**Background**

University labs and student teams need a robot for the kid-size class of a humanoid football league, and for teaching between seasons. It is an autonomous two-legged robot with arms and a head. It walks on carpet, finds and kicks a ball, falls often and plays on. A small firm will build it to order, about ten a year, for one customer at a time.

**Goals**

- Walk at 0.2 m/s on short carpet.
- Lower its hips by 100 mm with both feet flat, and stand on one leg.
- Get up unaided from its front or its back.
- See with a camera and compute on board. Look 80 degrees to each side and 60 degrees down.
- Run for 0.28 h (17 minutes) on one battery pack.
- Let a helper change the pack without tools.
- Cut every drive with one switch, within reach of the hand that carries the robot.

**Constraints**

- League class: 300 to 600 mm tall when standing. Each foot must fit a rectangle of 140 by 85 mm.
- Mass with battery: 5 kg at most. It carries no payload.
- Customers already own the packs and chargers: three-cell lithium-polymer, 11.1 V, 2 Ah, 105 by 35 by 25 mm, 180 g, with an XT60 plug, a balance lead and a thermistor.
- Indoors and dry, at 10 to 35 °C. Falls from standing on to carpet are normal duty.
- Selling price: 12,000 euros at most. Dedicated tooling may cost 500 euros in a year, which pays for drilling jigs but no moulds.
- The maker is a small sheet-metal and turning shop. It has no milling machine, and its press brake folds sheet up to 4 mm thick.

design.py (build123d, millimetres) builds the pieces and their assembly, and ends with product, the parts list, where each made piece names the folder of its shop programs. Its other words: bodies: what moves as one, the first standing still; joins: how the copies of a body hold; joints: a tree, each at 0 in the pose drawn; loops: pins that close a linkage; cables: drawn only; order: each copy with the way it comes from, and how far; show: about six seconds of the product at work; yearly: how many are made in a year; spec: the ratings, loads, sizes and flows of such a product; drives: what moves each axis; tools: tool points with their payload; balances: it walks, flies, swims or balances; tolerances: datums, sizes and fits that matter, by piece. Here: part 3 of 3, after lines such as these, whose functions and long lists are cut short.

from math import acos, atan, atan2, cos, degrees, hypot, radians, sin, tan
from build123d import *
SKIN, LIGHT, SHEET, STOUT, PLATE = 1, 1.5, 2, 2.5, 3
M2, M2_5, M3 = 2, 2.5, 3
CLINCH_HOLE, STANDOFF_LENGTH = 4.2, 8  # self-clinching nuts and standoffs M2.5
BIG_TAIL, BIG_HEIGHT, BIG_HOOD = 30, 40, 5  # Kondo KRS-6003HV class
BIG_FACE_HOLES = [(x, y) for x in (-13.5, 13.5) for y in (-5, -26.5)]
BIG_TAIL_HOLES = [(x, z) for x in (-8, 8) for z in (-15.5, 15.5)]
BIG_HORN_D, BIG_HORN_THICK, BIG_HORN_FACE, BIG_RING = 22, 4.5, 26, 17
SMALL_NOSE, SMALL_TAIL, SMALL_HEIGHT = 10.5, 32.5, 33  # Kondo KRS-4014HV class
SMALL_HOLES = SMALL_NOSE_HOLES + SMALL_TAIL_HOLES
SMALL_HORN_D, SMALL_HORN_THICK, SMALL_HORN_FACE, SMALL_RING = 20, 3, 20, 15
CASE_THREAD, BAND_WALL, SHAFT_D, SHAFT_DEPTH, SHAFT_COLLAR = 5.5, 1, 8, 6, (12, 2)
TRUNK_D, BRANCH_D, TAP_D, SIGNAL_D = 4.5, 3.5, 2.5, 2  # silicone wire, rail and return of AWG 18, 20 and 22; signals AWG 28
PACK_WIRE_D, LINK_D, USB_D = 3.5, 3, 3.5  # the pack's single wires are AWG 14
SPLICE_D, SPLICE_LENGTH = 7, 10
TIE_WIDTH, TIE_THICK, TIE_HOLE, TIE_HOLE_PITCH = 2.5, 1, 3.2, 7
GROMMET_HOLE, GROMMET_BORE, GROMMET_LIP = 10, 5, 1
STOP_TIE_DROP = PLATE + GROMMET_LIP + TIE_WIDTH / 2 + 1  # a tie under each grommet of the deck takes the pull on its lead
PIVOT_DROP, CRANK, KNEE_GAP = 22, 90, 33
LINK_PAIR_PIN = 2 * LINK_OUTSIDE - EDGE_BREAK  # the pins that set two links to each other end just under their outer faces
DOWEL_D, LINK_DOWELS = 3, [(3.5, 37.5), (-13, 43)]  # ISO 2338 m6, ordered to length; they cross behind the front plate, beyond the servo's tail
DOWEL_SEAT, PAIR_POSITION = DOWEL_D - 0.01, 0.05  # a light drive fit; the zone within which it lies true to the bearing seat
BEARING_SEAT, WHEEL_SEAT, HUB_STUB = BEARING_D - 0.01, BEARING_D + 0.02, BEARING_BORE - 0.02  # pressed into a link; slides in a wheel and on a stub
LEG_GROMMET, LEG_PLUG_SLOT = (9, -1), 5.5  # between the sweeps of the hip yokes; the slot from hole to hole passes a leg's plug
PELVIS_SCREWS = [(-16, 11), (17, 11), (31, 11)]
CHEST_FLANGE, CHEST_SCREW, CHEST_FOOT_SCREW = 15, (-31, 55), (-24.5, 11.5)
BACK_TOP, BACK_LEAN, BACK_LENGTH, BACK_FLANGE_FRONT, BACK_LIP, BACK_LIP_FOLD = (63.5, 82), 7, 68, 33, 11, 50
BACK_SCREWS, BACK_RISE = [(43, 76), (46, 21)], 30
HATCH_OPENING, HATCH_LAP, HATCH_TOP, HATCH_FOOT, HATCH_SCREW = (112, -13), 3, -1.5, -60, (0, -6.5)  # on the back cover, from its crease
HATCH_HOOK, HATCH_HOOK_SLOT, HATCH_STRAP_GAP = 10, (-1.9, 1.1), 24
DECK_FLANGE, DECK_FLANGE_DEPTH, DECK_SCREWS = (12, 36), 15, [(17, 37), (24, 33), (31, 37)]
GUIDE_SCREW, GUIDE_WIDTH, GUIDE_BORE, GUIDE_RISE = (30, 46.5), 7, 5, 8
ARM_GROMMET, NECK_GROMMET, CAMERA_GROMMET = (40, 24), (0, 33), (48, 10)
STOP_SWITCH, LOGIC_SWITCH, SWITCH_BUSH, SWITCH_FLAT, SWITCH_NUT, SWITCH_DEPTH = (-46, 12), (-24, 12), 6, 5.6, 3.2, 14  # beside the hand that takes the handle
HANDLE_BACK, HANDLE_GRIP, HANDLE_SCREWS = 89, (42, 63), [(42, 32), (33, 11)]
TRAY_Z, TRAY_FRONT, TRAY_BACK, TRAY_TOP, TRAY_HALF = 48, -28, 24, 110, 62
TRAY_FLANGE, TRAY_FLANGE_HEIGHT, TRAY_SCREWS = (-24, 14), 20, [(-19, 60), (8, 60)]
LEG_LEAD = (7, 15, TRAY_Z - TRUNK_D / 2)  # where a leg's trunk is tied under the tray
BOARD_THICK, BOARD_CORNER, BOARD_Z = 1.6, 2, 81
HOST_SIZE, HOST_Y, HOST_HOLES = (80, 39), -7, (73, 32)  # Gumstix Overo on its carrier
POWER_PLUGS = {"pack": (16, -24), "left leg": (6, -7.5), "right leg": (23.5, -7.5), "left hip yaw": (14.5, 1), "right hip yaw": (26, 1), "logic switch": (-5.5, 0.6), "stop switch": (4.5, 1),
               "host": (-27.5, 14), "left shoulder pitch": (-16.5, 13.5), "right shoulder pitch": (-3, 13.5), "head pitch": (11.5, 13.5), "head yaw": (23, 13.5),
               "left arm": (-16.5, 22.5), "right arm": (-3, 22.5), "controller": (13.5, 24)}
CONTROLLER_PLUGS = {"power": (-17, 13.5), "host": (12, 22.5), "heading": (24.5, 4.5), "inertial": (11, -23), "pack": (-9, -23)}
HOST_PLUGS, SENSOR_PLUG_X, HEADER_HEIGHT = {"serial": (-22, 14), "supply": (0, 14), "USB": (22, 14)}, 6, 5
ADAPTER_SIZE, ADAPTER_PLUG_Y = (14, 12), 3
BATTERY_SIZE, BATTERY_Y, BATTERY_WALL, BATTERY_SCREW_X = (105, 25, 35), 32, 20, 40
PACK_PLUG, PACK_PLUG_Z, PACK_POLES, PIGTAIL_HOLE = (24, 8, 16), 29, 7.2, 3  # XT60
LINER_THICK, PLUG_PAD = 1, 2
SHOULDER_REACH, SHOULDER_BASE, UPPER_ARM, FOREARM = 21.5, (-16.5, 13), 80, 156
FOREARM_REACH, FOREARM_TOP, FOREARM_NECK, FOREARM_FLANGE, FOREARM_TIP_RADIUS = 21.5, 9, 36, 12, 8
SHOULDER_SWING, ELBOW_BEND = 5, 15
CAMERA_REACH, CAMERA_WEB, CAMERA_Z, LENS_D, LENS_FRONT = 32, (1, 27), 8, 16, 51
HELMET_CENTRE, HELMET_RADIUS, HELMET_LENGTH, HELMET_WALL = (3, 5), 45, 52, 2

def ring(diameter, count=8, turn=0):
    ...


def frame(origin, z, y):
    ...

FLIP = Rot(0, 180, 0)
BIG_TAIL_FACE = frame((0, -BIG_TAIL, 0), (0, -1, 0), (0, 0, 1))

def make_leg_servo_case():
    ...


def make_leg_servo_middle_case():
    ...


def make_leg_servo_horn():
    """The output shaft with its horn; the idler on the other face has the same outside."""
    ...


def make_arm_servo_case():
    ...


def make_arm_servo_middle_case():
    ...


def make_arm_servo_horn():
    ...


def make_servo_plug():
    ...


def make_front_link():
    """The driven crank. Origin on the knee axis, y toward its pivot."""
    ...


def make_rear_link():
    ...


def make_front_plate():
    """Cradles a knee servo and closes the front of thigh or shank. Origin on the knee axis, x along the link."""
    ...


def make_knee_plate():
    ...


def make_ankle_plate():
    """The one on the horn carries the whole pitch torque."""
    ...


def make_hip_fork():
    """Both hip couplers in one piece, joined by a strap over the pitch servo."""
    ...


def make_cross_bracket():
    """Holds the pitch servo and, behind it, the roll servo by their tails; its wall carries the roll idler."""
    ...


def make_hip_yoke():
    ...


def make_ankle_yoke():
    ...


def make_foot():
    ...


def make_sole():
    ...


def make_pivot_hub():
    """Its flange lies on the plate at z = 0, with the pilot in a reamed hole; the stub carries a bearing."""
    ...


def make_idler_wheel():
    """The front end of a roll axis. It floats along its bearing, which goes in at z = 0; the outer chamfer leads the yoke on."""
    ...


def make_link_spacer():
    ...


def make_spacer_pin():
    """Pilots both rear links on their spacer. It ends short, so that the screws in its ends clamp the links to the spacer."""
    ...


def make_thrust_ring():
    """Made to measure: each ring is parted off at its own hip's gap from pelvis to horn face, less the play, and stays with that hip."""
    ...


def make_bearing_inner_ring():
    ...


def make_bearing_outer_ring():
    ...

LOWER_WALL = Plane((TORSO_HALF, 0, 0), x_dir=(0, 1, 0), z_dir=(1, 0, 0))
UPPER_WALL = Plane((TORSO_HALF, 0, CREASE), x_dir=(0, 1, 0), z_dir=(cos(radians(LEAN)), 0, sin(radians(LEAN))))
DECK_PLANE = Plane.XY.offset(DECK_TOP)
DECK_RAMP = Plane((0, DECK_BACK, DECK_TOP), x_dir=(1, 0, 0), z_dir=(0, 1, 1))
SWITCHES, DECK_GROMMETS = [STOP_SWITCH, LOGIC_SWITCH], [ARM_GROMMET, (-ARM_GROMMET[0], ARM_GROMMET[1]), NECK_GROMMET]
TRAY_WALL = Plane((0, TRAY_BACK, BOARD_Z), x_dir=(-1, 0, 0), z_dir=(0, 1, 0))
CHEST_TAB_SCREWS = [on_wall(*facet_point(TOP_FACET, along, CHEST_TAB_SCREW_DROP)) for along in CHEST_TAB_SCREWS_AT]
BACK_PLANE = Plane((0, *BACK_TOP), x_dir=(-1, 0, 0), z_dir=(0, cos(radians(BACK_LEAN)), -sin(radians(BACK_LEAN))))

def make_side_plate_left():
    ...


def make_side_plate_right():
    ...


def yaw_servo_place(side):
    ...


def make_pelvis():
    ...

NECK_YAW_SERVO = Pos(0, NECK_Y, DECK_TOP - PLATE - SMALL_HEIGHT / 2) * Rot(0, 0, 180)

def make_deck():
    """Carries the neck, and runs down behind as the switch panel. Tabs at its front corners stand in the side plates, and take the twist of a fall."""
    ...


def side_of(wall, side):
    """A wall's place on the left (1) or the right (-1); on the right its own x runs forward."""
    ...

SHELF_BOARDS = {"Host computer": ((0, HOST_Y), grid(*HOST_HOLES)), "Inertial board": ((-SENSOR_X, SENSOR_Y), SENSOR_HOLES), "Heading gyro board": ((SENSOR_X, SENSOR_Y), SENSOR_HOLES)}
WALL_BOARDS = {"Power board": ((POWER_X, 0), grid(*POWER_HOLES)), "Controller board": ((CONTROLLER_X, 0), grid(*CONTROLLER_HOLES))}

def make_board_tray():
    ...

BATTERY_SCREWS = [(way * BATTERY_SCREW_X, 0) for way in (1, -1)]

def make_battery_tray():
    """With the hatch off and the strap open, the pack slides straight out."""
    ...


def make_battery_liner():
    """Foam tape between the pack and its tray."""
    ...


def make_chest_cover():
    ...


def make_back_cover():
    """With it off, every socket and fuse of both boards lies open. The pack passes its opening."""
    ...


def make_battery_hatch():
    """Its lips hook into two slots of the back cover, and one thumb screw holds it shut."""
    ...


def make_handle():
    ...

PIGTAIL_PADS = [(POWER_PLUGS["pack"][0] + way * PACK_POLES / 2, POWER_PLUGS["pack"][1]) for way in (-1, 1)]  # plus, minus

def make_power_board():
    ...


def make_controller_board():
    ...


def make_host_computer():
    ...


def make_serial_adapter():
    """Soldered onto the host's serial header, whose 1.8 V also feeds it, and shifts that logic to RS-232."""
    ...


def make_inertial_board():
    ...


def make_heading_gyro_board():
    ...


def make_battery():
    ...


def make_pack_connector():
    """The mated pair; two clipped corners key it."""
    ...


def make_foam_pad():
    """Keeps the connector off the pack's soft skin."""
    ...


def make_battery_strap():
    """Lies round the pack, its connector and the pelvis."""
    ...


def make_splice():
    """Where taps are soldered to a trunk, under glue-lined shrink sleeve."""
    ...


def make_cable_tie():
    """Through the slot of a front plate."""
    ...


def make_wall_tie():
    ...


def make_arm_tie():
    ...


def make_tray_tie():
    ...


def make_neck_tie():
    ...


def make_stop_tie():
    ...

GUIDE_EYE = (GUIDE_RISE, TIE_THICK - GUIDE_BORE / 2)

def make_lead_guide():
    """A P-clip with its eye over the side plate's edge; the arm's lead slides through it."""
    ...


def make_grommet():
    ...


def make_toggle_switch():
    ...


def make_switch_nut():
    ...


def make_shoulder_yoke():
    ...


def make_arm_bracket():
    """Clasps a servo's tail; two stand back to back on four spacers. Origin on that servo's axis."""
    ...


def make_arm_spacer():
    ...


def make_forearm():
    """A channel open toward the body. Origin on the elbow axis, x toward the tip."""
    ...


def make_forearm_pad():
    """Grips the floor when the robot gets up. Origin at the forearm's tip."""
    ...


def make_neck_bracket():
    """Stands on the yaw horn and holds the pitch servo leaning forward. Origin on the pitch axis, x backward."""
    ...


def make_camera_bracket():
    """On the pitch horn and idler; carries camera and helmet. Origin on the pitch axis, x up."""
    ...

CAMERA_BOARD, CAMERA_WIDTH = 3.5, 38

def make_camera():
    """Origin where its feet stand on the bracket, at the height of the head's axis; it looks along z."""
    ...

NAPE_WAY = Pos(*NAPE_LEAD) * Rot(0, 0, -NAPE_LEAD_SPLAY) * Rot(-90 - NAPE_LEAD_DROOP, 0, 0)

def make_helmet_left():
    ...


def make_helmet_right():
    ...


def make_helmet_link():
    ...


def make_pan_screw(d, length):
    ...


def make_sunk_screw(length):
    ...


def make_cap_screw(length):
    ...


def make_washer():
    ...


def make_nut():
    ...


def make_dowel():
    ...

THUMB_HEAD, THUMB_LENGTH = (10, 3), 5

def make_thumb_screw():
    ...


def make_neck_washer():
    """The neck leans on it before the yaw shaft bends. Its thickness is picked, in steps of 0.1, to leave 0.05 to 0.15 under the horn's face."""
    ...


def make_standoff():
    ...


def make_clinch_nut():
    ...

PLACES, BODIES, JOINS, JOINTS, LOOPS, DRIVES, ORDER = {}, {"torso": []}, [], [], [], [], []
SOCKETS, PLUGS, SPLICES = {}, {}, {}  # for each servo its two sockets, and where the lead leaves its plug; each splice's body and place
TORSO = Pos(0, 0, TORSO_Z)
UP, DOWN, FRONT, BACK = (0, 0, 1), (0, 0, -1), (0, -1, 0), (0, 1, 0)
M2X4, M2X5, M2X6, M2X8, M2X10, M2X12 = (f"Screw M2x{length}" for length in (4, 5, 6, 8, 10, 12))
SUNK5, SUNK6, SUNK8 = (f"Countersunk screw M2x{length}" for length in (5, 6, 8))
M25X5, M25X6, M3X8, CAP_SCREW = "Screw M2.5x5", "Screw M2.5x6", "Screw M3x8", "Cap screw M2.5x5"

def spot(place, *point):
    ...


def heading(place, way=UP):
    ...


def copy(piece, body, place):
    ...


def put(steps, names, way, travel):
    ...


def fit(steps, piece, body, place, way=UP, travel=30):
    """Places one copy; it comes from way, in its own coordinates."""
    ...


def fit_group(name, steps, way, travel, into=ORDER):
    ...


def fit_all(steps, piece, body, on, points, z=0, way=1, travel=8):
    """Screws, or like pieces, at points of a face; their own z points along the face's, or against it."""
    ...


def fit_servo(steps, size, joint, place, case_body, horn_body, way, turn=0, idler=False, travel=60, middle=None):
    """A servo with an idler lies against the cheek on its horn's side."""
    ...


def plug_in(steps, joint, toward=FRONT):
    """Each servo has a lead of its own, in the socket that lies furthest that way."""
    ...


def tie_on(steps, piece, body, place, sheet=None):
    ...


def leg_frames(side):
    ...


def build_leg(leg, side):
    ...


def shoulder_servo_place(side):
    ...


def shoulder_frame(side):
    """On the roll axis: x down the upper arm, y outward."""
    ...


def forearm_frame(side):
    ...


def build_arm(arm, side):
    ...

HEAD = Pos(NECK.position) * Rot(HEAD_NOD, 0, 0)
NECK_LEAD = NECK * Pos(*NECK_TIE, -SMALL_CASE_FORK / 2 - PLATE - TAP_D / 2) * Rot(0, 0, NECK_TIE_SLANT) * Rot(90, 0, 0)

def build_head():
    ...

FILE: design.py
SIDES = {"left": 1, "right": -1}
SHELF = TORSO * Pos(0, 0, TRAY_Z + SHEET)
BOARD_WALL = TORSO * TRAY_WALL.location
BATTERY = TORSO * Pos(0, BATTERY_Y, PLATE)
RAMP = TORSO * DECK_RAMP.location
PACK_CONNECTOR = BATTERY * Pos(0, (BATTERY_SIZE[1] + PACK_PLUG[1]) / 2 + PLUG_PAD, PACK_PLUG_Z)
ADAPTER = SHELF * Pos(0, HOST_Y) * Pos(*HOST_PLUGS["serial"], STANDOFF_LENGTH - SHEET + BOARD_THICK + HEADER_HEIGHT)
GROMMETS = {**{name: TORSO * DECK_PLANE.location * Pos(*point) for name, point in zip(("left arm", "right arm", "neck"), DECK_GROMMETS)}, "camera": RAMP * Pos(*CAMERA_GROMMET)}
LEG_GROMMETS = {leg: TORSO * Pos(side * LEG_GROMMET[0], LEG_GROMMET[1], PLATE) for leg, side in SIDES.items()}


def wall_screws(kind, wall, points, out=0, sides=(1, -1)):
    for side in sides:
        fit_all(ORDER, kind, "torso", TORSO * side_of(wall, side), [(side * y, z) for y, z in points], out)


def wall_nuts(steps, sheet, wall, points, depth, sides=(1, -1)):
    """Presses clinch nuts into a sheet whose inner face lies that deep behind the wall's outside."""
    for side in sides:
        nuts = fit_all(steps, "Clinch nut", "torso", TORSO * side_of(wall, side), [(side * y, z) for y, z in points], -depth, -1, travel=3)
        JOINS.extend([nut, sheet, "press"] for nut in nuts)


def guide_place(side):
    return TORSO * side_of(UPPER_WALL, side) * Pos(side * GUIDE_SCREW[0], GUIDE_SCREW[1])


def tray_tie_place(side):
    return TORSO * Pos(side * LEG_LEAD[0], *LEG_LEAD[1:]) * Rot(90, 90 + 90 * side, 0)


def side_wall(arm, side):
    plate, place = copy(f"Side plate {arm}", "torso", TORSO), shoulder_servo_place(side)
    steps = [{"put": [plate]}]
    wall_nuts(steps, plate, LOWER_WALL, [CHEST_SCREW, *BACK_SCREWS], SHEET, [side])
    wall_nuts(steps, plate, UPPER_WALL, CHEST_TAB_SCREWS + HANDLE_SCREWS, SHEET, [side])
    fit_servo(steps, "Arm", f"{arm} shoulder pitch", place, "torso", f"{arm} shoulder", DOWN, side * SHOULDER_SWING, travel=20)
    fit_all(steps, SUNK6, "torso", place, SMALL_HOLES, SMALL_HEIGHT / 2 + SHEET)
    plug_in(steps, f"{arm} shoulder pitch", UP)
    fit_group(f"{arm} side", steps, (side, 0, 0), 50)
    wall_screws(M25X5, LOWER_WALL, PELVIS_SCREWS, sides=[side])


def build_torso():
    pelvis = copy("Pelvis", "torso", TORSO)
    ORDER.append({"put": [pelvis]})
    for leg, side in SIDES.items():
        JOINS.append([fit(ORDER, "Grommet", "torso", LEG_GROMMETS[leg], travel=8), pelvis, "snap"])
        place = TORSO * yaw_servo_place(side)
        fit_servo(ORDER, "Leg", f"{leg} hip yaw", place, "torso", f"{leg} hip yoke", DOWN, travel=20)
        fit_all(ORDER, SUNK8, "torso", place, BIG_FACE_HOLES, BIG_HEIGHT / 2 + PLATE)
        plug_in(ORDER, f"{leg} hip yaw")

    tray = fit(ORDER, "Battery tray", "torso", BATTERY)
    fit_all(ORDER, SUNK5, "torso", BATTERY, BATTERY_SCREWS, SHEET)
    JOINS.append([fit(ORDER, "Battery liner", "torso", BATTERY * Pos(0, 0, SHEET)), tray, "glue"])
    fit(ORDER, "Battery", "torso", BATTERY * Pos(0, 0, SHEET + LINER_THICK), BACK)
    pad = fit(ORDER, "Foam pad", "torso", PACK_CONNECTOR * Pos(0, -(PACK_PLUG[1] + PLUG_PAD) / 2), BACK)
    connector = fit(ORDER, "Pack connector", "torso", PACK_CONNECTOR, BACK)
    JOINS.append([pad, connector, "glue"])
    strap = copy("Battery strap", "torso", BATTERY)
    ORDER.append({"put": [strap], "in_place": "wound"})
    JOINS.extend([strap, held, "tie"] for held in (tray, connector))  # it closes by hook and loop

    side_wall("left", 1)
    tray = copy("Board tray", "torso", TORSO)
    steps = [{"put": [tray]}]
    wall_nuts(steps, tray, LOWER_WALL, TRAY_SCREWS, 2 * SHEET)
    for boards, face in ((SHELF_BOARDS, SHELF), (WALL_BOARDS, BOARD_WALL)):
        for board, (centre, points) in boards.items():
            posts = [copy("Standoff", "torso", face * Pos(*centre) * Pos(*point, -SHEET)) for point in points]
            put(steps, posts, heading(face, DOWN), STANDOFF_LENGTH + 0.5)
            JOINS.extend([post, tray, "press"] for post in posts)
    for boards, face in ((SHELF_BOARDS, SHELF), (WALL_BOARDS, BOARD_WALL)):
        for board, (centre, points) in boards.items():
            place = face * Pos(*centre, STANDOFF_LENGTH - SHEET)
            fit(steps, board, "torso", place, travel=15)
            fit_all(steps, CAP_SCREW if boards is SHELF_BOARDS else M25X5, "torso", place, points, BOARD_THICK)  # an angled key reaches the shelf from the front
    JOINS.append([fit(steps, "Serial adapter", "torso", ADAPTER, travel=8), "Host computer-1", "solder"])
    fit_group("electronics", steps, (0, 1, 0), 100)
    wall_screws(M25X6, LOWER_WALL, TRAY_SCREWS, sides=[1])
    for side in SIDES.values():
        tie_on(ORDER, "Tray tie", "torso", tray_tie_place(side), tray)

    deck, place = copy("Deck", "torso", TORSO), TORSO * NECK_YAW_SERVO
    steps = [{"put": [deck]}]
    fit_servo(steps, "Arm", "head yaw", place, "torso", "neck", DOWN, travel=20)
    fit_all(steps, SUNK8, "torso", place, SMALL_HOLES, SMALL_HEIGHT / 2 + PLATE)
    plug_in(steps, "head yaw", (1, 0, 0))
    JOINS.extend([fit(steps, "Grommet", "torso", place, travel=8), deck, "snap"] for place in GROMMETS.values())
    for point in SWITCHES:
        fit(steps, "Toggle switch", "torso", RAMP * Pos(*point, -PLATE), DOWN, 18)
        fit(steps, "Switch nut", "torso", RAMP * Pos(*point), travel=16)
    fit_group("deck", steps, (-1, 0, 0), 130)
    wall_screws(SUNK5, UPPER_WALL, DECK_SCREWS, sides=[1])
    for place in GROMMETS.values():
        tie_on(ORDER, "Stop tie", "torso", place * Pos(0, 0, -STOP_TIE_DROP))

    side_wall("right", -1)
    wall_screws(M25X6, LOWER_WALL, TRAY_SCREWS, sides=[-1])
    wall_screws(SUNK5, UPPER_WALL, DECK_SCREWS, sides=[-1])
    for side in SIDES.values():
        fit(ORDER, "Lead guide", "torso", guide_place(side), travel=10)
    wall_screws(M25X5, UPPER_WALL, [GUIDE_SCREW], 2 * TIE_THICK)


def close_torso():
    """The covers go on when every lead is plugged."""
    fit(ORDER, "Chest cover", "torso", TORSO, FRONT, 60)
    wall_screws(M25X5, LOWER_WALL, [CHEST_SCREW], SKIN)
    wall_screws(M25X6, LOWER_WALL, [CHEST_FOOT_SCREW], SKIN)
    wall_screws(M25X5, UPPER_WALL, CHEST_TAB_SCREWS, SKIN)
    cover, back = copy("Back cover", "torso", TORSO), TORSO * BACK_PLANE.location
    steps = [{"put": [cover]}]
    JOINS.append([*fit_all(steps, "Clinch nut", "torso", back, [HATCH_SCREW], -SKIN, -1, travel=3), cover, "press"])
    fit_group("back", steps, BACK, 40)
    wall_screws(M25X5, LOWER_WALL, BACK_SCREWS, SKIN)
    put(ORDER, [copy("Battery hatch", "torso", TORSO)], heading(back, (0, cos(radians(BACK_LIP_FOLD)), sin(radians(BACK_LIP_FOLD)))), HATCH_HOOK + 2)
    fit_all(ORDER, "Thumb screw", "torso", back, [HATCH_SCREW], SKIN)
    fit(ORDER, "Handle", "torso", TORSO, BACK, 50)
    wall_screws(M25X6, UPPER_WALL, HANDLE_SCREWS, STOUT)


build_torso()
for name, side in SIDES.items():
    build_leg(name, side)
    build_arm(name, side)
build_head()
close_torso()


# ================================================================ harness
CABLES = []
PLUG_RISE, SLEEVE_LAP = 10, 2  # a lead runs straight out of its plug, and starts inside a splice's sleeve


def cable(d, *stops, finish="black rubber"):
    for before, stop, after in zip(stops, stops[1:], stops[2:]):
        if len(stop) == 2:
            ways = [(Vector(b[1]) - Vector(a[1])).normalized() for a, b in ((before, stop), (stop, after))]
            stop.append([round(v, 3) for v in (ways[0] + ways[1]).normalized()])
    CABLES.append({"d": d, "finish": finish, "through": list(stops)})


def via(body, on, *points):
    """Points that a lead passes; its heading at each follows from the neighbours."""
    return [[body, spot(on, *point)] for point in points]


def inside(*points, side=1, body="torso"):
    return via(body, TORSO, *[(side * x, y, z) for x, y, z in points])


def straight(body, place, *heights):
    """Where a lead is held along a place's z."""
    return [[body, spot(place, 0, 0, z), heading(place)] for z in heights or [0]]


def back(stops):
    """The same stops, passed the other way."""
    return [[body, point, [-v for v in way]] for body, point, way in stops[::-1]]


def passing(place, toward, body="torso", width=TIE_WIDTH):
    """Through a tie or a guide, that way."""
    stops = straight(body, place, -width / 2, width / 2)
    return stops if Vector(heading(place)).dot(Vector(toward)) > 0 else back(stops)


def from_board(board, point, header=0):
    face, (centre, _) = (BOARD_WALL, WALL_BOARDS[board]) if board in WALL_BOARDS else (SHELF, SHELF_BOARDS[board])
    return straight("torso", face * Pos(*centre) * Pos(*point, STANDOFF_LENGTH - SHEET + BOARD_THICK), *([header] if header else [0, PLUG_RISE]))


def from_splice(name, toward, aside=(0, 0, 0)):
    """Out of the end that faces that way; leads that share an end lie aside of its middle."""
    body, place = SPLICES[name]
    ends = [place * turn * Pos(0, 0, SPLICE_LENGTH / 2 - SLEEVE_LAP) for turn in (Location(), FLIP)]
    return straight(body, Pos(*aside) * max(ends, key=lambda end: end.position.dot(Vector(toward))))

power = lambda name: from_board("Power board", POWER_PLUGS[name])
control = lambda name: from_board("Controller board", CONTROLLER_PLUGS[name])
host = lambda name: from_board("Host computer", HOST_PLUGS[name], HEADER_HEIGHT)
to_servo = lambda joint: back(straight(*PLUGS[joint]))
out_of_deck = lambda name: straight("torso", GROMMETS[name], -STOP_TIE_DROP, 0)


def wire_leg(leg, side):
    """A trunk runs down the leg from splice to splice, and each servo has a tap of its own."""
    hip, knee, ankle = leg_frames(side)
    outboard, inboard, ahead = (side, 0, 0), (-side, 0, 0), (0, -TAP_D / 2, 0)
    block, thigh, shank = f"{leg} hip block", f"{leg} thigh", f"{leg} shank"
    along = lambda body, level, *points: via(body, level, *[(x, y, (-side if level is hip else side) * out) for x, y, out in points])
    feed = [(20, 54, 68.5), (12, 57.5, 57), (5, 48.5, 47.5)] if side > 0 else [(4, 51, 70.5), (0, 55.5, 63), (-5, 53, 53.5), (-9.5, 41.5, 45.5)]
    # It leaves the pelvis near the middle, clear of the yoke's sweep, and not behind it
    cable(TRUNK_D, *power(f"{leg} leg"), *inside(*feed), *passing(tray_tie_place(side), FRONT), *inside((6.5, 6.5, 43.5), (6, 1.5, 37.5), (4.5, -0.5, 25), (7, -1, 14.5), side=side),
          *back(straight("torso", LEG_GROMMETS[leg], -PLATE - GROMMET_LIP, GROMMET_LIP)), *inside((7, -4, -10.5), (4, -13, -16.5), side=side),
          *inside((5, -28, -17), (12, -37, -20.5), side=side, body=f"{leg} hip yoke"), *inside((20.5, -38.5, -27), (29.5, -30, -38), side=side, body=block), *back(from_splice(block, UP)))
    cable(TRUNK_D, *from_splice(block, DOWN, ahead), *along(block, hip, (-29.5, 27, -15)), *along(f"{leg} hip fork", hip, (-40.5, 39, -14)),
          *along(thigh, hip, (-48.5, 46, -3), (-45.5, 51.5, 9), (-33, 55, 15), (-23, 58.5, 11)), *back(from_splice(thigh, outboard, ahead)))
    cable(BRANCH_D, *from_splice(thigh, inboard), *along(thigh, hip, (-13, 62.5, -15.5), (0.5, 68, -17.5), (13, 73, -11), (18.5, 82.5, -6)), *along(f"{leg} knee", knee, (25, 0, 1)),
          *along(shank, ankle, (18.5, 82.5, -6), (13, 73, -11), (0.5, 68, -17.5), (-13, 62.5, -15.5)), *back(from_splice(shank, inboard)))
    cable(BRANCH_D, *from_splice(shank, outboard, ahead), *along(shank, ankle, (-22, 60.5, 11), (-32, 58, 17), (-42.5, 53, 13), (-47.5, 48, 0.5)),
          *along(f"{leg} ankle plates", ankle, (-37, 39, -13.5)), *along(f"{leg} ankle block", ankle, (-28, 27, -13.5)), *back(from_splice(f"{leg} ankle block", UP, ahead)))
    for level, name, kneeward, limb, joint in ((hip, "hip", DOWN, thigh, "upper knee"), (ankle, "ankle", UP, shank, "lower knee")):
        block = f"{leg} {name} block"
        pitch_tap, roll_tap = (from_splice(block, kneeward, (way * TAP_D / 2, (TRUNK_D - 1) / 2, 0)) for way in (side, -side))
        cable(TAP_D, *pitch_tap, *along(block, level, (-23, 31, -11.5), (-11.5, 45, -10.5), (-0.5, 48.5, 1)), *to_servo(f"{leg} {name} pitch"))
        cable(TAP_D, *roll_tap, *along(block, level, (-22, 33, -16.5), (-5.5, 42, -16.5), (20, 47, -5.5), (32, 45, -4.5)), *to_servo(f"{leg} {name} roll"))
        cable(TAP_D, *from_splice(limb, outboard, (0, TRUNK_D / 2, 0)), *along(limb, level, (-13.5, 61.5, 5), (-8.5, 65, 8)), *to_servo(f"{leg} {joint}"))


def wire_arm(arm, side):
    shoulder, upper = shoulder_frame(side), f"{arm} upper arm"
    feed = {"left": [(42.5, 48.5, 103.5), (32.5, 53, 104), (19, 51, 107), (13.5, 41, 110), (17, 32, 111.5), (35, 25.5, 112)],
            "right": [(22, 58, 101), (7.5, 58.5, 107), (-4.5, 34, 112), (-10.5, 29.5, 111.5), (-33.5, 26.5, 109.5)]}[arm]
    eye = guide_place(side) * Pos(0, *GUIDE_EYE) * Rot(0, 90, 0)
    over = lambda body, *points: via(body, shoulder, *[(x, y, side * z) for x, y, z in points])
    cable(BRANCH_D, *power(f"{arm} arm"), *inside(*feed), *out_of_deck(f"{arm} arm"),
          *inside((38.5, 26, 134.5), (35, 35.5, 142), (38.5, 45, 143.5), (47, 49, 141.5), (55.5, 45, 138), side=side), *passing(eye, FRONT, width=GUIDE_WIDTH),
          *inside((61.5, 18.5, 136), side=side), *over(f"{arm} shoulder", (-27.5, -6, -7.5), (-19.5, 11.5, -3)), *over(upper, (0, 21.5, -0.5), (22, 26, 0), (35, 22, 0)),
          *back(from_splice(upper, heading(shoulder, BACK))))
    for joint, way, path in (("shoulder roll", -1, [(38.5, -5.5, -6.5), (39, -7, -25.5), (27.5, 0, -30)]),
                             ("elbow", 1, [(41, -1, -3), (39.5, -5, -13), (41.5, -4, -25), (48.5, -3.5, -29), (56, -4, -26.5)])):
        cable(TAP_D, *from_splice(upper, heading(shoulder, FRONT), heading(shoulder, (way * TAP_D / 2, 0, 0))), *via(upper, shoulder, *path), *to_servo(f"{arm} {joint}"))


def wire_torso():
    for joint, path in {"left hip yaw": [(12.5, 51.5, 76.5), (9, 52.5, 65), (7.5, 47, 57), (4.5, 31.5, 50), (2, 24, 46.5), (-5.5, 10.5, 36.5)],
                        "right hip yaw": [(1.5, 52, 77.5), (-2.5, 59, 64.5), (-4.5, 54.5, 49.5), (-4.5, 32.5, 45), (-1, 16.5, 46), (3, 4, 43.5), (0.5, -2.5, 33)],
                        "left shoulder pitch": [(42.5, 53, 101.5), (35.5, 50, 112.5), (30, 29.5, 115), (19.5, 1, 98.5), (19, -15.5, 97.5)],
                        "right shoulder pitch": [(23.5, 54.5, 97), (-7, 49, 110), (-22, 25, 116.5), (-18, 13.5, 91), (-14.5, -0.5, 85.5)],
                        "head yaw": [(11, 53, 101), (17.5, 49, 112.5), (20, 25, 114.5), (24, 16.5, 103), (23.5, 14.5, 81), (11.5, 11, 77.5)]}.items():
        cable(TAP_D, *power(joint), *inside(*path), *to_servo(joint))
    pack_end = lambda way, y, z: straight("torso", BATTERY * frame((way * BATTERY_SIZE[0] / 2, y, z), (way, 0, 0), UP))
    plus = [(62, 29.5, 28.5), (64.5, 40.5, 28.5), (56.5, 51, 28.5)], [(-26.5, 49.5, 38), (-23, 50.5, 56), (-5, 50, 63), (12.5, 42, 58.5)]
    minus = [(62, 29.5, 35.5), (64.5, 40.5, 35.5), (56.5, 51, 35.5)], [(-21, 49.5, 39.5), (-24.5, 47, 49), (-19.5, 46, 58.5), (-6, 46.5, 62.5), (6, 41, 59)]
    for way, pad, colour, (lead, pigtail) in zip((-1, 1), PIGTAIL_PADS, ("red rubber", "black rubber"), (plus, minus)):
        pole = lambda end: straight("torso", PACK_CONNECTOR * frame((end * PACK_PLUG[0] / 2, 0, way * PACK_POLES / 2), (end, 0, 0), UP))
        cable(PACK_WIRE_D, *pack_end(1, -PACK_POLES, PACK_PLUG_Z + way * PACK_POLES / 2), *inside(*lead), *back(pole(1)), finish=colour)
        cable(PACK_WIRE_D, *pole(-1), *inside(*pigtail), *back(from_board("Power board", pad)[:1]), finish=colour)
    cable(LINK_D, *pack_end(-1, -PACK_POLES / 2, PACK_PLUG_Z), *inside((-61.5, 32.5, 33), (-64, 42, 36), (-56.5, 52, 41), (-34.5, 56, 53)), *back(control("pack")))
    for name, point, path in (("stop switch", STOP_SWITCH, [(16.5, 54, 83), (-14.5, 53.5, 89), (-32, 50, 99.5)]),
                              ("logic switch", LOGIC_SWITCH, [(26.5, 55, 84.5), (4.5, 60, 94.5), (-11, 54, 101)])):
        cable(LINK_D, *power(name), *inside(*path), *straight("torso", RAMP * Pos(*point) * frame((3.5, 1, 1 - PLATE - SWITCH_DEPTH), (-1, -1, 0), UP)))
    cable(LINK_D, *power("controller"), *inside((12, 50, 104), (2, 53.5, 100.5), (-11.5, 51, 96)), *back(control("power")))
    cable(SIGNAL_D, *power("host"), *inside((55.5, 50.5, 102), (53.5, 45, 114), (50, 23.5, 113), (42, 15, 100), (26.5, 11.5, 83), (6, 7.5, 72.5)), *back(host("supply")))
    cable(SIGNAL_D, *control("host"), *inside((-54, 53.5, 108.5), (-59, 45.5, 119.5), (-47.5, 23.5, 113.5), (-38.5, 15, 100), (-25, 10.5, 80)),
          *back(straight("torso", ADAPTER * Pos(0, ADAPTER_PLUG_Y, BOARD_THICK + HEADER_HEIGHT))))
    cable(SIGNAL_D, *control("inertial"), *inside((-52.5, 51.5, 62), (-64, 41, 67), (-63.5, 22.5, 69.5), (-51, 0.5, 73.5)), *back(from_board("Inertial board", (SENSOR_PLUG_X, 0), HEADER_HEIGHT)))
    cable(SIGNAL_D, *control("heading"), *inside((-51, 51, 84), (-20, 54.5, 78.5), (31, 56.5, 74), (59.5, 50, 70.5), (65, 37.5, 70.5), (64, 22.5, 71), (51, 1, 73.5)),
          *back(from_board("Heading gyro board", (-SENSOR_PLUG_X, 0), HEADER_HEIGHT)))


def wire_head():
    """The pitch servo's lead lies flat on the deck, under the helmet's sweep, in a bow that pays out for the pan."""
    cable(TAP_D, *power("head pitch"), *inside((16, 47, 96), (11.5, 49.5, 99.5), (4.5, 46, 105), (1, 37.5, 111)), *out_of_deck("neck"), *inside((-1, 35, 132.5), (-7.5, 39.5, 136.5), (-20.5, 40, 131.5)),
          *inside((-30, 23.5, 130), (-38, 5.5, 129), (-24, -6.5, 132), body="neck"), *passing(NECK_LEAD, UP, "neck"),
          *inside((-21.5, -16, 141.5), (-26, -36.5, 147.5), (-35, -33, 157), (-33.5, -21.5, 158), body="neck"), *to_servo("head pitch"))
    camera = HEAD * frame((CAMERA_WIDTH / 2, -CAMERA_REACH - CAMERA_BOARD / 2, CAMERA_Z + 4), (1, 0, 0), UP)
    cable(USB_D, *straight("head", camera), *via("head", HEAD, (26, -31.5, 12), (31, -24, 12), (31.5, -4.5, 14.5), (27, 11, 6), (23.5, 18.5, -13.5)),
          *straight("head", HEAD * NAPE_WAY, -STOP_TIE_DROP, HELMET_WALL), *via("head", HEAD, (27, 41.5, -25)),
          *inside((25.5, 45.5, 185), (37, 55, 190), body="neck"), *inside((57.5, 49.5, 183), (58, 50.5, 159), (45, 67, 145), (43.5, 68, 135)),
          *back(out_of_deck("camera")), *inside((47.5, 42, 111), (41.5, 24.5, 113), (29.5, 13, 107), (22.5, 7.5, 78.5)), *back(host("USB")))


for name, side in SIDES.items():
    wire_leg(name, side)
    wire_arm(name, side)
wire_torso()
wire_head()


def copies(piece, shape):
    return [place * shape for place in PLACES[piece]]


if __name__ == "__main__":
    assembly = Compound(children=[
        *copies("Pelvis", make_pelvis()),  # Pelvis
        *copies("Side plate left", make_side_plate_left()),  # Side plate left
        *copies("Side plate right", make_side_plate_right()),  # Side plate right
        *copies("Deck", make_deck()),  # Deck
        *copies("Board tray", make_board_tray()),  # Board tray
        *copies("Battery tray", make_battery_tray()),  # Battery tray
        *copies("Battery liner", make_battery_liner()),  # Battery liner
        *copies("Chest cover", make_chest_cover()),  # Chest cover
        *copies("Back cover", make_back_cover()),  # Back cover
        *copies("Battery hatch", make_battery_hatch()),  # Battery hatch
        *copies("Handle", make_handle()),  # Handle
        *copies("Power board", make_power_board()),  # Power board
        *copies("Controller board", make_controller_board()),  # Controller board
        *copies("Host computer", make_host_computer()),  # Host computer
        *copies("Serial adapter", make_serial_adapter()),  # Serial adapter
        *copies("Inertial board", make_inertial_board()),  # Inertial board
        *copies("Heading gyro board", make_heading_gyro_board()),  # Heading gyro board
        *copies("Battery", make_battery()),  # Battery
        *copies("Pack connector", make_pack_connector()),  # Pack connector
        *copies("Foam pad", make_foam_pad()),  # Foam pad
        *copies("Battery strap", make_battery_strap()),  # Battery strap
        *copies("Splice", make_splice()),  # Splice
        *copies("Cable tie", make_cable_tie()),  # Cable tie
        *copies("Wall tie", make_wall_tie()),  # Wall tie
        *copies("Arm tie", make_arm_tie()),  # Arm tie
        *copies("Neck tie", make_neck_tie()),  # Neck tie
        *copies("Tray tie", make_tray_tie()),  # Tray tie
        *copies("Stop tie", make_stop_tie()),  # Stop tie
        *copies("Lead guide", make_lead_guide()),  # Lead guide
        *copies("Grommet", make_grommet()),  # Grommet
        *copies("Toggle switch", make_toggle_switch()),  # Toggle switch
        *copies("Switch nut", make_switch_nut()),  # Switch nut
        *copies("Clinch nut", make_clinch_nut()),  # Clinch nut
        *copies("Standoff", make_standoff()),  # Standoff
        *copies("Thrust ring", make_thrust_ring()),  # Thrust ring
        *copies("Hip yoke", make_hip_yoke()),  # Hip yoke
        *copies("Cross bracket", make_cross_bracket()),  # Cross bracket
        *copies("Idler wheel", make_idler_wheel()),  # Idler wheel
        *copies("Hip fork", make_hip_fork()),  # Hip fork
        *copies("Front plate", make_front_plate()),  # Front plate
        *copies("Front link", make_front_link()),  # Front link
        *copies("Rear link", make_rear_link()),  # Rear link
        *copies("Link spacer", make_link_spacer()),  # Link spacer
        *copies("Spacer pin", make_spacer_pin()),  # Spacer pin
        *copies("Knee plate", make_knee_plate()),  # Knee plate
        *copies("Ankle plate", make_ankle_plate()),  # Ankle plate
        *copies("Ankle yoke", make_ankle_yoke()),  # Ankle yoke
        *copies("Foot", make_foot()),  # Foot
        *copies("Sole", make_sole()),  # Sole
        *copies("Pivot hub", make_pivot_hub()),  # Pivot hub
        *copies("Bearing inner ring", make_bearing_inner_ring()),  # Bearing inner ring
        *copies("Bearing outer ring", make_bearing_outer_ring()),  # Bearing outer ring
        *copies("Shoulder yoke", make_shoulder_yoke()),  # Shoulder yoke
        *copies("Arm bracket", make_arm_bracket()),  # Arm bracket
        *copies("Arm spacer", make_arm_spacer()),  # Arm spacer
        *copies("Forearm", make_forearm()),  # Forearm
        *copies("Forearm pad", make_forearm_pad()),  # Forearm pad
        *copies("Neck bracket", make_neck_bracket()),  # Neck bracket
        *copies("Neck washer", make_neck_washer()),  # Neck washer
        *copies("Camera bracket", make_camera_bracket()),  # Camera bracket
        *copies("Camera", make_camera()),  # Camera
        *copies("Helmet left", make_helmet_left()),  # Helmet left
        *copies("Helmet right", make_helmet_right()),  # Helmet right
        *copies("Helmet link", make_helmet_link()),  # Helmet link
        *copies("Leg servo case", make_leg_servo_case()),  # Leg servo case
        *copies("Leg servo middle case", make_leg_servo_middle_case()),  # Leg servo middle case
        *copies("Leg servo horn", make_leg_servo_horn()),  # Leg servo horn
        *copies("Leg servo idler", make_leg_servo_horn()),  # Leg servo idler
        *copies("Arm servo case", make_arm_servo_case()),  # Arm servo case
        *copies("Arm servo middle case", make_arm_servo_middle_case()),  # Arm servo middle case
        *copies("Head servo middle case", make_arm_servo_middle_case()),  # Head servo middle case
        *copies("Arm servo horn", make_arm_servo_horn()),  # Arm servo horn
        *copies("Arm servo idler", make_arm_servo_horn()),  # Arm servo idler
        *copies("Servo plug", make_servo_plug()),  # Servo plug
        *copies("Screw M2x4", make_pan_screw(M2, 4)),  # Screw M2x4
        *copies("Screw M2x5", make_pan_screw(M2, 5)),  # Screw M2x5
        *copies("Screw M2x6", make_pan_screw(M2, 6)),  # Screw M2x6
        *copies("Screw M2x8", make_pan_screw(M2, 8)),  # Screw M2x8
        *copies("Screw M2x10", make_pan_screw(M2, 10)),  # Screw M2x10
        *copies("Screw M2x12", make_pan_screw(M2, 12)),  # Screw M2x12
        *copies("Screw M2.5x5", make_pan_screw(M2_5, 5)),  # Screw M2.5x5
        *copies("Screw M2.5x6", make_pan_screw(M2_5, 6)),  # Screw M2.5x6
        *copies("Cap screw M2.5x5", make_cap_screw(5)),  # Cap screw M2.5x5
        *copies("Screw M3x8", make_pan_screw(M3, 8)),  # Screw M3x8
        *copies("Countersunk screw M2x5", make_sunk_screw(5)),  # Countersunk screw M2x5
        *copies("Countersunk screw M2x6", make_sunk_screw(6)),  # Countersunk screw M2x6
        *copies("Countersunk screw M2x8", make_sunk_screw(8)),  # Countersunk screw M2x8
        *copies("Washer M2", make_washer()),  # Washer M2
        *copies("Nut M2", make_nut()),  # Nut M2
        *copies("Dowel", make_dowel()),  # Dowel
        *copies("Thumb screw", make_thumb_screw()),  # Thumb screw
    ])


def made(material, finish, *names):
    return {name: {"folder": name.lower().replace(" ", "_"), "material": material, "finish": finish} for name in names}


def tapped(face, points, depth):
    return [{"male": False, "d": M2, "pitch": 0.4, "from": spot(face, *point, 0), "to": spot(face, *point, -depth)} for point in points]


def case_threads(height, points):
    return tapped(Pos(0, 0, height / 2), points, CASE_THREAD) + tapped(FLIP * Pos(0, 0, height / 2), points, CASE_THREAD)


LEG_SERVO = "bus servo Kondo KRS-6003HV, 11.1 V, 6.6 N m"
ARM_SERVO = "bus servo Kondo KRS-4014HV, 10.8 V, 4.0 N m"
BEARING = "flanged ball bearing MF104 4x10x3"
BLACK, ANODISED = "#1f1d19 paint", "#1c1a16 anodised"
BIG_HORN_THREADS = tapped(Pos(0, 0, BIG_HORN_FACE), ring(BIG_RING), BIG_HORN_THICK)
SMALL_HORN_THREADS = tapped(Pos(0, 0, SMALL_HORN_FACE), ring(SMALL_RING), SMALL_HORN_THICK)


def leg_pose(leg, pitch=0, upper=0, lower=0, ankle=0, roll=0, yaw=0):
    angles = {"hip yaw": yaw, "hip roll": roll, "hip pitch": pitch, "upper knee": upper, "lower knee": lower, "ankle pitch": ankle, "ankle roll": -roll}
    return {f"{leg} {joint}": angle for joint, angle in angles.items()}


def arm_pose(arm, pitch=0, roll=0, elbow=0):
    return {f"{arm} shoulder pitch": pitch, f"{arm} shoulder roll": roll, f"{arm} elbow": elbow}


def stride(lifted, standing):
    """One leg folds and swings forward; the opposite arm swings with it."""
    return {**leg_pose(lifted, pitch=14, upper=42, lower=42, ankle=-14), **leg_pose(standing), **arm_pose(standing, 35, 12), **arm_pose(lifted, -25, 12)}


product = {
    "name": "Junior kid-size soccer humanoid",
    "yearly": 10,
    "pieces": {
        **made("aluminium 5052-H32", ANODISED, "Pelvis", "Side plate left", "Side plate right", "Deck", "Board tray", "Battery tray", "Chest cover", "Back cover", "Battery hatch", "Handle", "Hip yoke",
               "Cross bracket", "Hip fork", "Front plate", "Ankle yoke", "Shoulder yoke", "Arm bracket", "Forearm", "Neck bracket", "Camera bracket"),
        **made("aluminium 6061-T6", ANODISED, "Front link", "Rear link", "Knee plate", "Ankle plate", "Foot", "Helmet link", "Link spacer"),
        **made("aluminium 6061-T6", "aluminium", "Idler wheel", "Arm spacer"),
        **made("stainless steel 303", "stainless steel", "Pivot hub", "Spacer pin"),
        **made("acetal (POM)", "black plastic", "Thrust ring"),
        **made("rubber", "black rubber", "Sole", "Forearm pad"),
        **made("PA12", BLACK, "Helmet left", "Helmet right"),
        **made("FR4", "green plastic", "Power board", "Controller board"),
        "Leg servo case": {"bought": LEG_SERVO, "finish": "black plastic", "material": "PA6-GF30", "grams": 88, "threads": case_threads(BIG_HEIGHT, BIG_FACE_HOLES) + tapped(BIG_TAIL_FACE, BIG_TAIL_HOLES, CASE_THREAD)},
        "Leg servo middle case": {"bought": LEG_SERVO, "finish": "aluminium", "material": "aluminium 6061-T6", "grams": 11},
        "Leg servo horn": {"bought": LEG_SERVO, "finish": "aluminium", "material": "aluminium 7075-T6", "grams": 6, "threads": BIG_HORN_THREADS},
        "Leg servo idler": {"bought": LEG_SERVO, "finish": "aluminium", "material": "aluminium 7075-T6", "grams": 5, "threads": BIG_HORN_THREADS},
        "Arm servo case": {"bought": ARM_SERVO, "finish": "black plastic", "material": "PA6-GF30", "grams": 54, "threads": case_threads(SMALL_HEIGHT, SMALL_HOLES)},
        "Arm servo middle case": {"bought": ARM_SERVO, "finish": "aluminium", "material": "aluminium 6061-T6", "grams": 7},
        "Head servo middle case": {"bought": ARM_SERVO, "finish": ANODISED, "material": "aluminium 6061-T6", "grams": 7},
        "Arm servo horn": {"bought": ARM_SERVO, "finish": "aluminium", "material": "aluminium 7075-T6", "grams": 4, "threads": SMALL_HORN_THREADS},
        "Arm servo idler": {"bought": ARM_SERVO, "finish": "aluminium", "material": "aluminium 7075-T6", "grams": 3, "threads": SMALL_HORN_THREADS},
        "Servo plug": {"bought": "keyed 3-pin plug of an ICS servo lead", "finish": "white plastic", "material": "PA6", "grams": 0.3},
        "Bearing inner ring": {"bought": BEARING, "finish": "steel", "material": "bearing steel 100Cr6"},
        "Bearing outer ring": {"bought": BEARING, "finish": "steel", "material": "bearing steel 100Cr6"},
        "Camera": {"bought": "USB camera 640 x 480, 30 frames a second, 5 V 1 W", "finish": "black plastic", "material": "ABS", "grams": 22},
        "Host computer": {"bought": "Gumstix Overo 500 MHz computer with wireless LAN on its carrier board, 5 V 2.5 W", "finish": "#12707a plastic", "material": "FR4", "grams": 28},
        "Inertial board": {"bought": "inertial sensor board, 2-axis gyro 500 deg/s and 3-axis accelerometer 3 g, 3.3 V", "finish": "red plastic", "material": "FR4", "grams": 3},
        "Heading gyro board": {"bought": "rate gyro board 300 deg/s, 5 V", "finish": "green plastic", "material": "FR4", "grams": 3},
        "Serial adapter": {"bought": "RS-232 level shifter board with MAX3218, for 1.8 V logic", "finish": "green plastic", "material": "FR4", "grams": 1},
        "Battery": {"bought": "lithium-polymer battery pack 3S 11.1 V 2000 mAh 25C with thermistor and balance lead", "finish": "#30343c plastic", "grams": 180},
        "Pack connector": {"bought": "XT60 plug and socket, 60 A", "finish": "yellow plastic", "material": "PA6", "grams": 7},
        "Battery liner": {"bought": "self-adhesive EPDM foam tape 1 x 45, 140 long", "finish": "black rubber", "material": "rubber", "grams": 1},
        "Foam pad": {"bought": "self-adhesive EPDM foam tape 2 x 16, 24 long", "finish": "black rubber", "material": "rubber", "grams": 0.1},
        "Battery strap": {"bought": "hook-and-loop webbing strap 16 x 200", "finish": "black fabric", "material": "fabric", "grams": 2},
        "Splice": {"bought": "solder splice in glue-lined shrink sleeve 7 x 10", "finish": "black rubber", "material": "HDPE", "grams": 0.8},
        **{tie: {"bought": "cable tie 2.5 x 100", "finish": "black plastic", "material": "PA6", "grams": 0.1} for tie in ("Cable tie", "Wall tie", "Arm tie", "Neck tie", "Tray tie", "Stop tie")},
        "Lead guide": {"bought": "nylon P-clip 5 mm", "finish": "black plastic", "material": "PA6", "grams": 0.3},
        "Grommet": {"bought": "split rubber grommet, bore 5, for a 10 mm hole in 3 mm sheet", "finish": "black rubber", "material": "rubber"},
        "Toggle switch": {"bought": "miniature toggle switch 30 V 3 A with flatted M6 bush", "finish": "chrome", "grams": 4, "threads": [{"male": True, "d": SWITCH_BUSH, "pitch": 0.75, "from": [0, 0, 7], "to": [0, 0, 0]}]},
        "Switch nut": {"bought": "ISO4035 M6x0.75"},
        "Standoff": {"bought": f"STANDOFF M2.5x{STANDOFF_LENGTH}"},
        **{screw: {"bought": screw.replace("Screw", "ISO7045"), "finish": "stainless steel"} for screw in (M2X4, M2X5, M2X6, M2X8, M2X10, M2X12, M25X5, M25X6, M3X8)},
        **{screw: {"bought": screw.replace("Countersunk screw", "ISO10642"), "finish": "blackened steel"} for screw in (SUNK5, SUNK6, SUNK8)},
        CAP_SCREW: {"bought": "ISO4762 M2.5x5"},
        "Clinch nut": {"bought": "CLINCH M2.5"},
        "Washer M2": {"bought": "ISO7089 M2"},
        "Nut M2": {"bought": "ISO4032 M2"},
        "Dowel": {"bought": f"ISO2338 {DOWEL_D}x{LINK_PAIR_PIN:.0f}", "finish": "blackened steel"},
        "Thumb screw": {"bought": "knurled thumb screw M2.5 x 5", "finish": "blackened steel", "material": "stainless steel 303", "threads": [{"male": True, "d": M2_5, "pitch": 0.45, "from": [0, 0, -THUMB_LENGTH], "to": [0, 0, 0]}]},
        "Neck washer": {"bought": "PTFE washer 20.5 x 28 x 0.4", "finish": "black plastic", "material": "PTFE"},
    },
    "bodies": BODIES,
    # The glue in a bearing's bore is retaining compound. Screws, but for the covers', are set with medium thread-locker
    "joins": JOINS,
    # Each range is the whole travel of its axis, and the head has all of both at once. The controller bars the mixed poses in which limbs meet
    "joints": JOINTS,
    "loops": LOOPS,
    # The two front links of a crank are drilled and reamed as one stack in the jig, seat and dowel holes in one clamping, and stay a pair
    "tolerances": {"Front link": {"datums": [[0, BIG_TAIL, SHEET / 2], [0, CRANK, 0], [*LINK_DOWELS[0], 0]],
                                  "features": [{"at": [*point, 0], "d": d, "size": "H7", "position": PAIR_POSITION} for d, point in [(BEARING_SEAT, (0, CRANK)), *((DOWEL_SEAT, point) for point in LINK_DOWELS)]]},
                   "together": [["Front link", "Front link"]]},
    "drives": DRIVES,
    "balances": True,
    # It has no hands and carries nothing: the tool points are the forearms' tips, on which it gets up
    "tools": [{"on": f"Forearm-{k + 1}", "at": spot(forearm_frame(side), FOREARM, FOREARM_FLANGE / 2 - FOREARM_REACH), "payload_kg": 0} for k, side in enumerate(SIDES.values())],
    # Pack rail: 3-cell lithium-polymer pack, 11.1 V, 2 Ah, 50 A; 7 A mean; AWG 14 leads and an XT60 pair to the power board, 30 A blade fuse.
    #   The pack is changed through the hatch and charged outside; a bench supply plugs into the same XT60.
    #   The controller board reads the pack's voltage and, by the balance lead, its thermistor, and drops the servo rail when it is flat or hot.
    # Servo rail: 11.1 V, 30 A lasting, and for a second the 56 A of all 22 servos stalled; from the fuse through three MOSFETs.
    #   The outer toggle is the stop: it turns them off and so cuts all 22 drives, and the controller keeps them off until the host starts it again.
    # Logic rail: 5 V, 2 A, from the converter behind the inner toggle and a 2 A fuse; it feeds controller board, host and, through the host, the camera.
    # Sensor rail: 3.3 V, 20 mA, from the controller board's regulator, for the inertial board.
    # The host's own 1.8 V feeds its serial adapter, through the header; the RS-232 lead carries only the two signals and ground.
    # Each servo holds its own driver and position sensor, and has no brake. Its three-wire lead (rail, return, ICS data) and its 3 A plug
    # carry its own current only, at a stall 2.8 A (leg servo) or 2 A (arm servo):
    #   each leg, 17 A stalled: 15 A blade fuse, MR30 plug, AWG 18 trunk to the hip's splice (taps to roll and pitch) and the thigh's (upper knee),
    #     AWG 20 on to the shank's (lower knee) and the ankle's (pitch and roll); leg bus;
    #   both hip yaws, 5.7 A: a resetting fuse that holds 5 A, an XH plug and a lead each; leg bus;
    #   each arm, 6.1 A: such a fuse, an XH plug and lead to shoulder pitch, a 10 A VH plug and AWG 20 to the arm's splice (roll and elbow); upper bus;
    #   head yaw and pitch, 4.1 A: such a fuse, an XH plug and a lead each; upper bus.
    # Both buses, both voltages and the rail's enable pass the eight-wire link to the controller board. The inertial board and the heading gyro
    # each have a lead to its analogue inputs; RS-232 joins it to the host's serial adapter, and USB joins the host to the camera.
    "cables": CABLES,
    # Each lead is laid as its plugs and ties go in; the order lists only those
    "order": ORDER,
    "show": [
        {"move": {"head yaw": 55, "head pitch": -30, **stride("left", "right")}, "seconds": 0.9},
        {"move": {"head yaw": -55, **stride("right", "left")}, "seconds": 0.9},
        {"move": {"head yaw": 10, "head pitch": 15, **leg_pose("right"), **leg_pose("left", pitch=-12, upper=15, lower=62, ankle=12, roll=8, yaw=12),
                  **arm_pose("left", 35, 45, 30), **arm_pose("right", -30, 45, 30)}, "seconds": 1},
        {"move": {"head pitch": 0, **leg_pose("left", pitch=38, upper=22, ankle=-20, roll=5), **arm_pose("left", -40, 35, 15), **arm_pose("right", 50, 35, 15)}, "seconds": 0.45},
        {"move": {"head yaw": 0, "head pitch": -35, **leg_pose("left", upper=40, lower=40), **arm_pose("left", 0, 70, 20), **arm_pose("right", 0, 70, 20)}, "seconds": 0.8},
        {"move": {"head pitch": -50, **leg_pose("left"), **leg_pose("right", pitch=10, upper=45, lower=45, ankle=-10, roll=14, yaw=20),
                  **arm_pose("left", 120, 35, 65), **arm_pose("right", 120, 35, 65)}, "seconds": 1},
        {"move": {"head pitch": 0, **leg_pose("right"), **arm_pose("left"), **arm_pose("right")}, "seconds": 1},
    ],
    "spec": {"size": [240, None, 560], "grams": 4300, "volts": 11.1, "run_hours": 0.28},
}
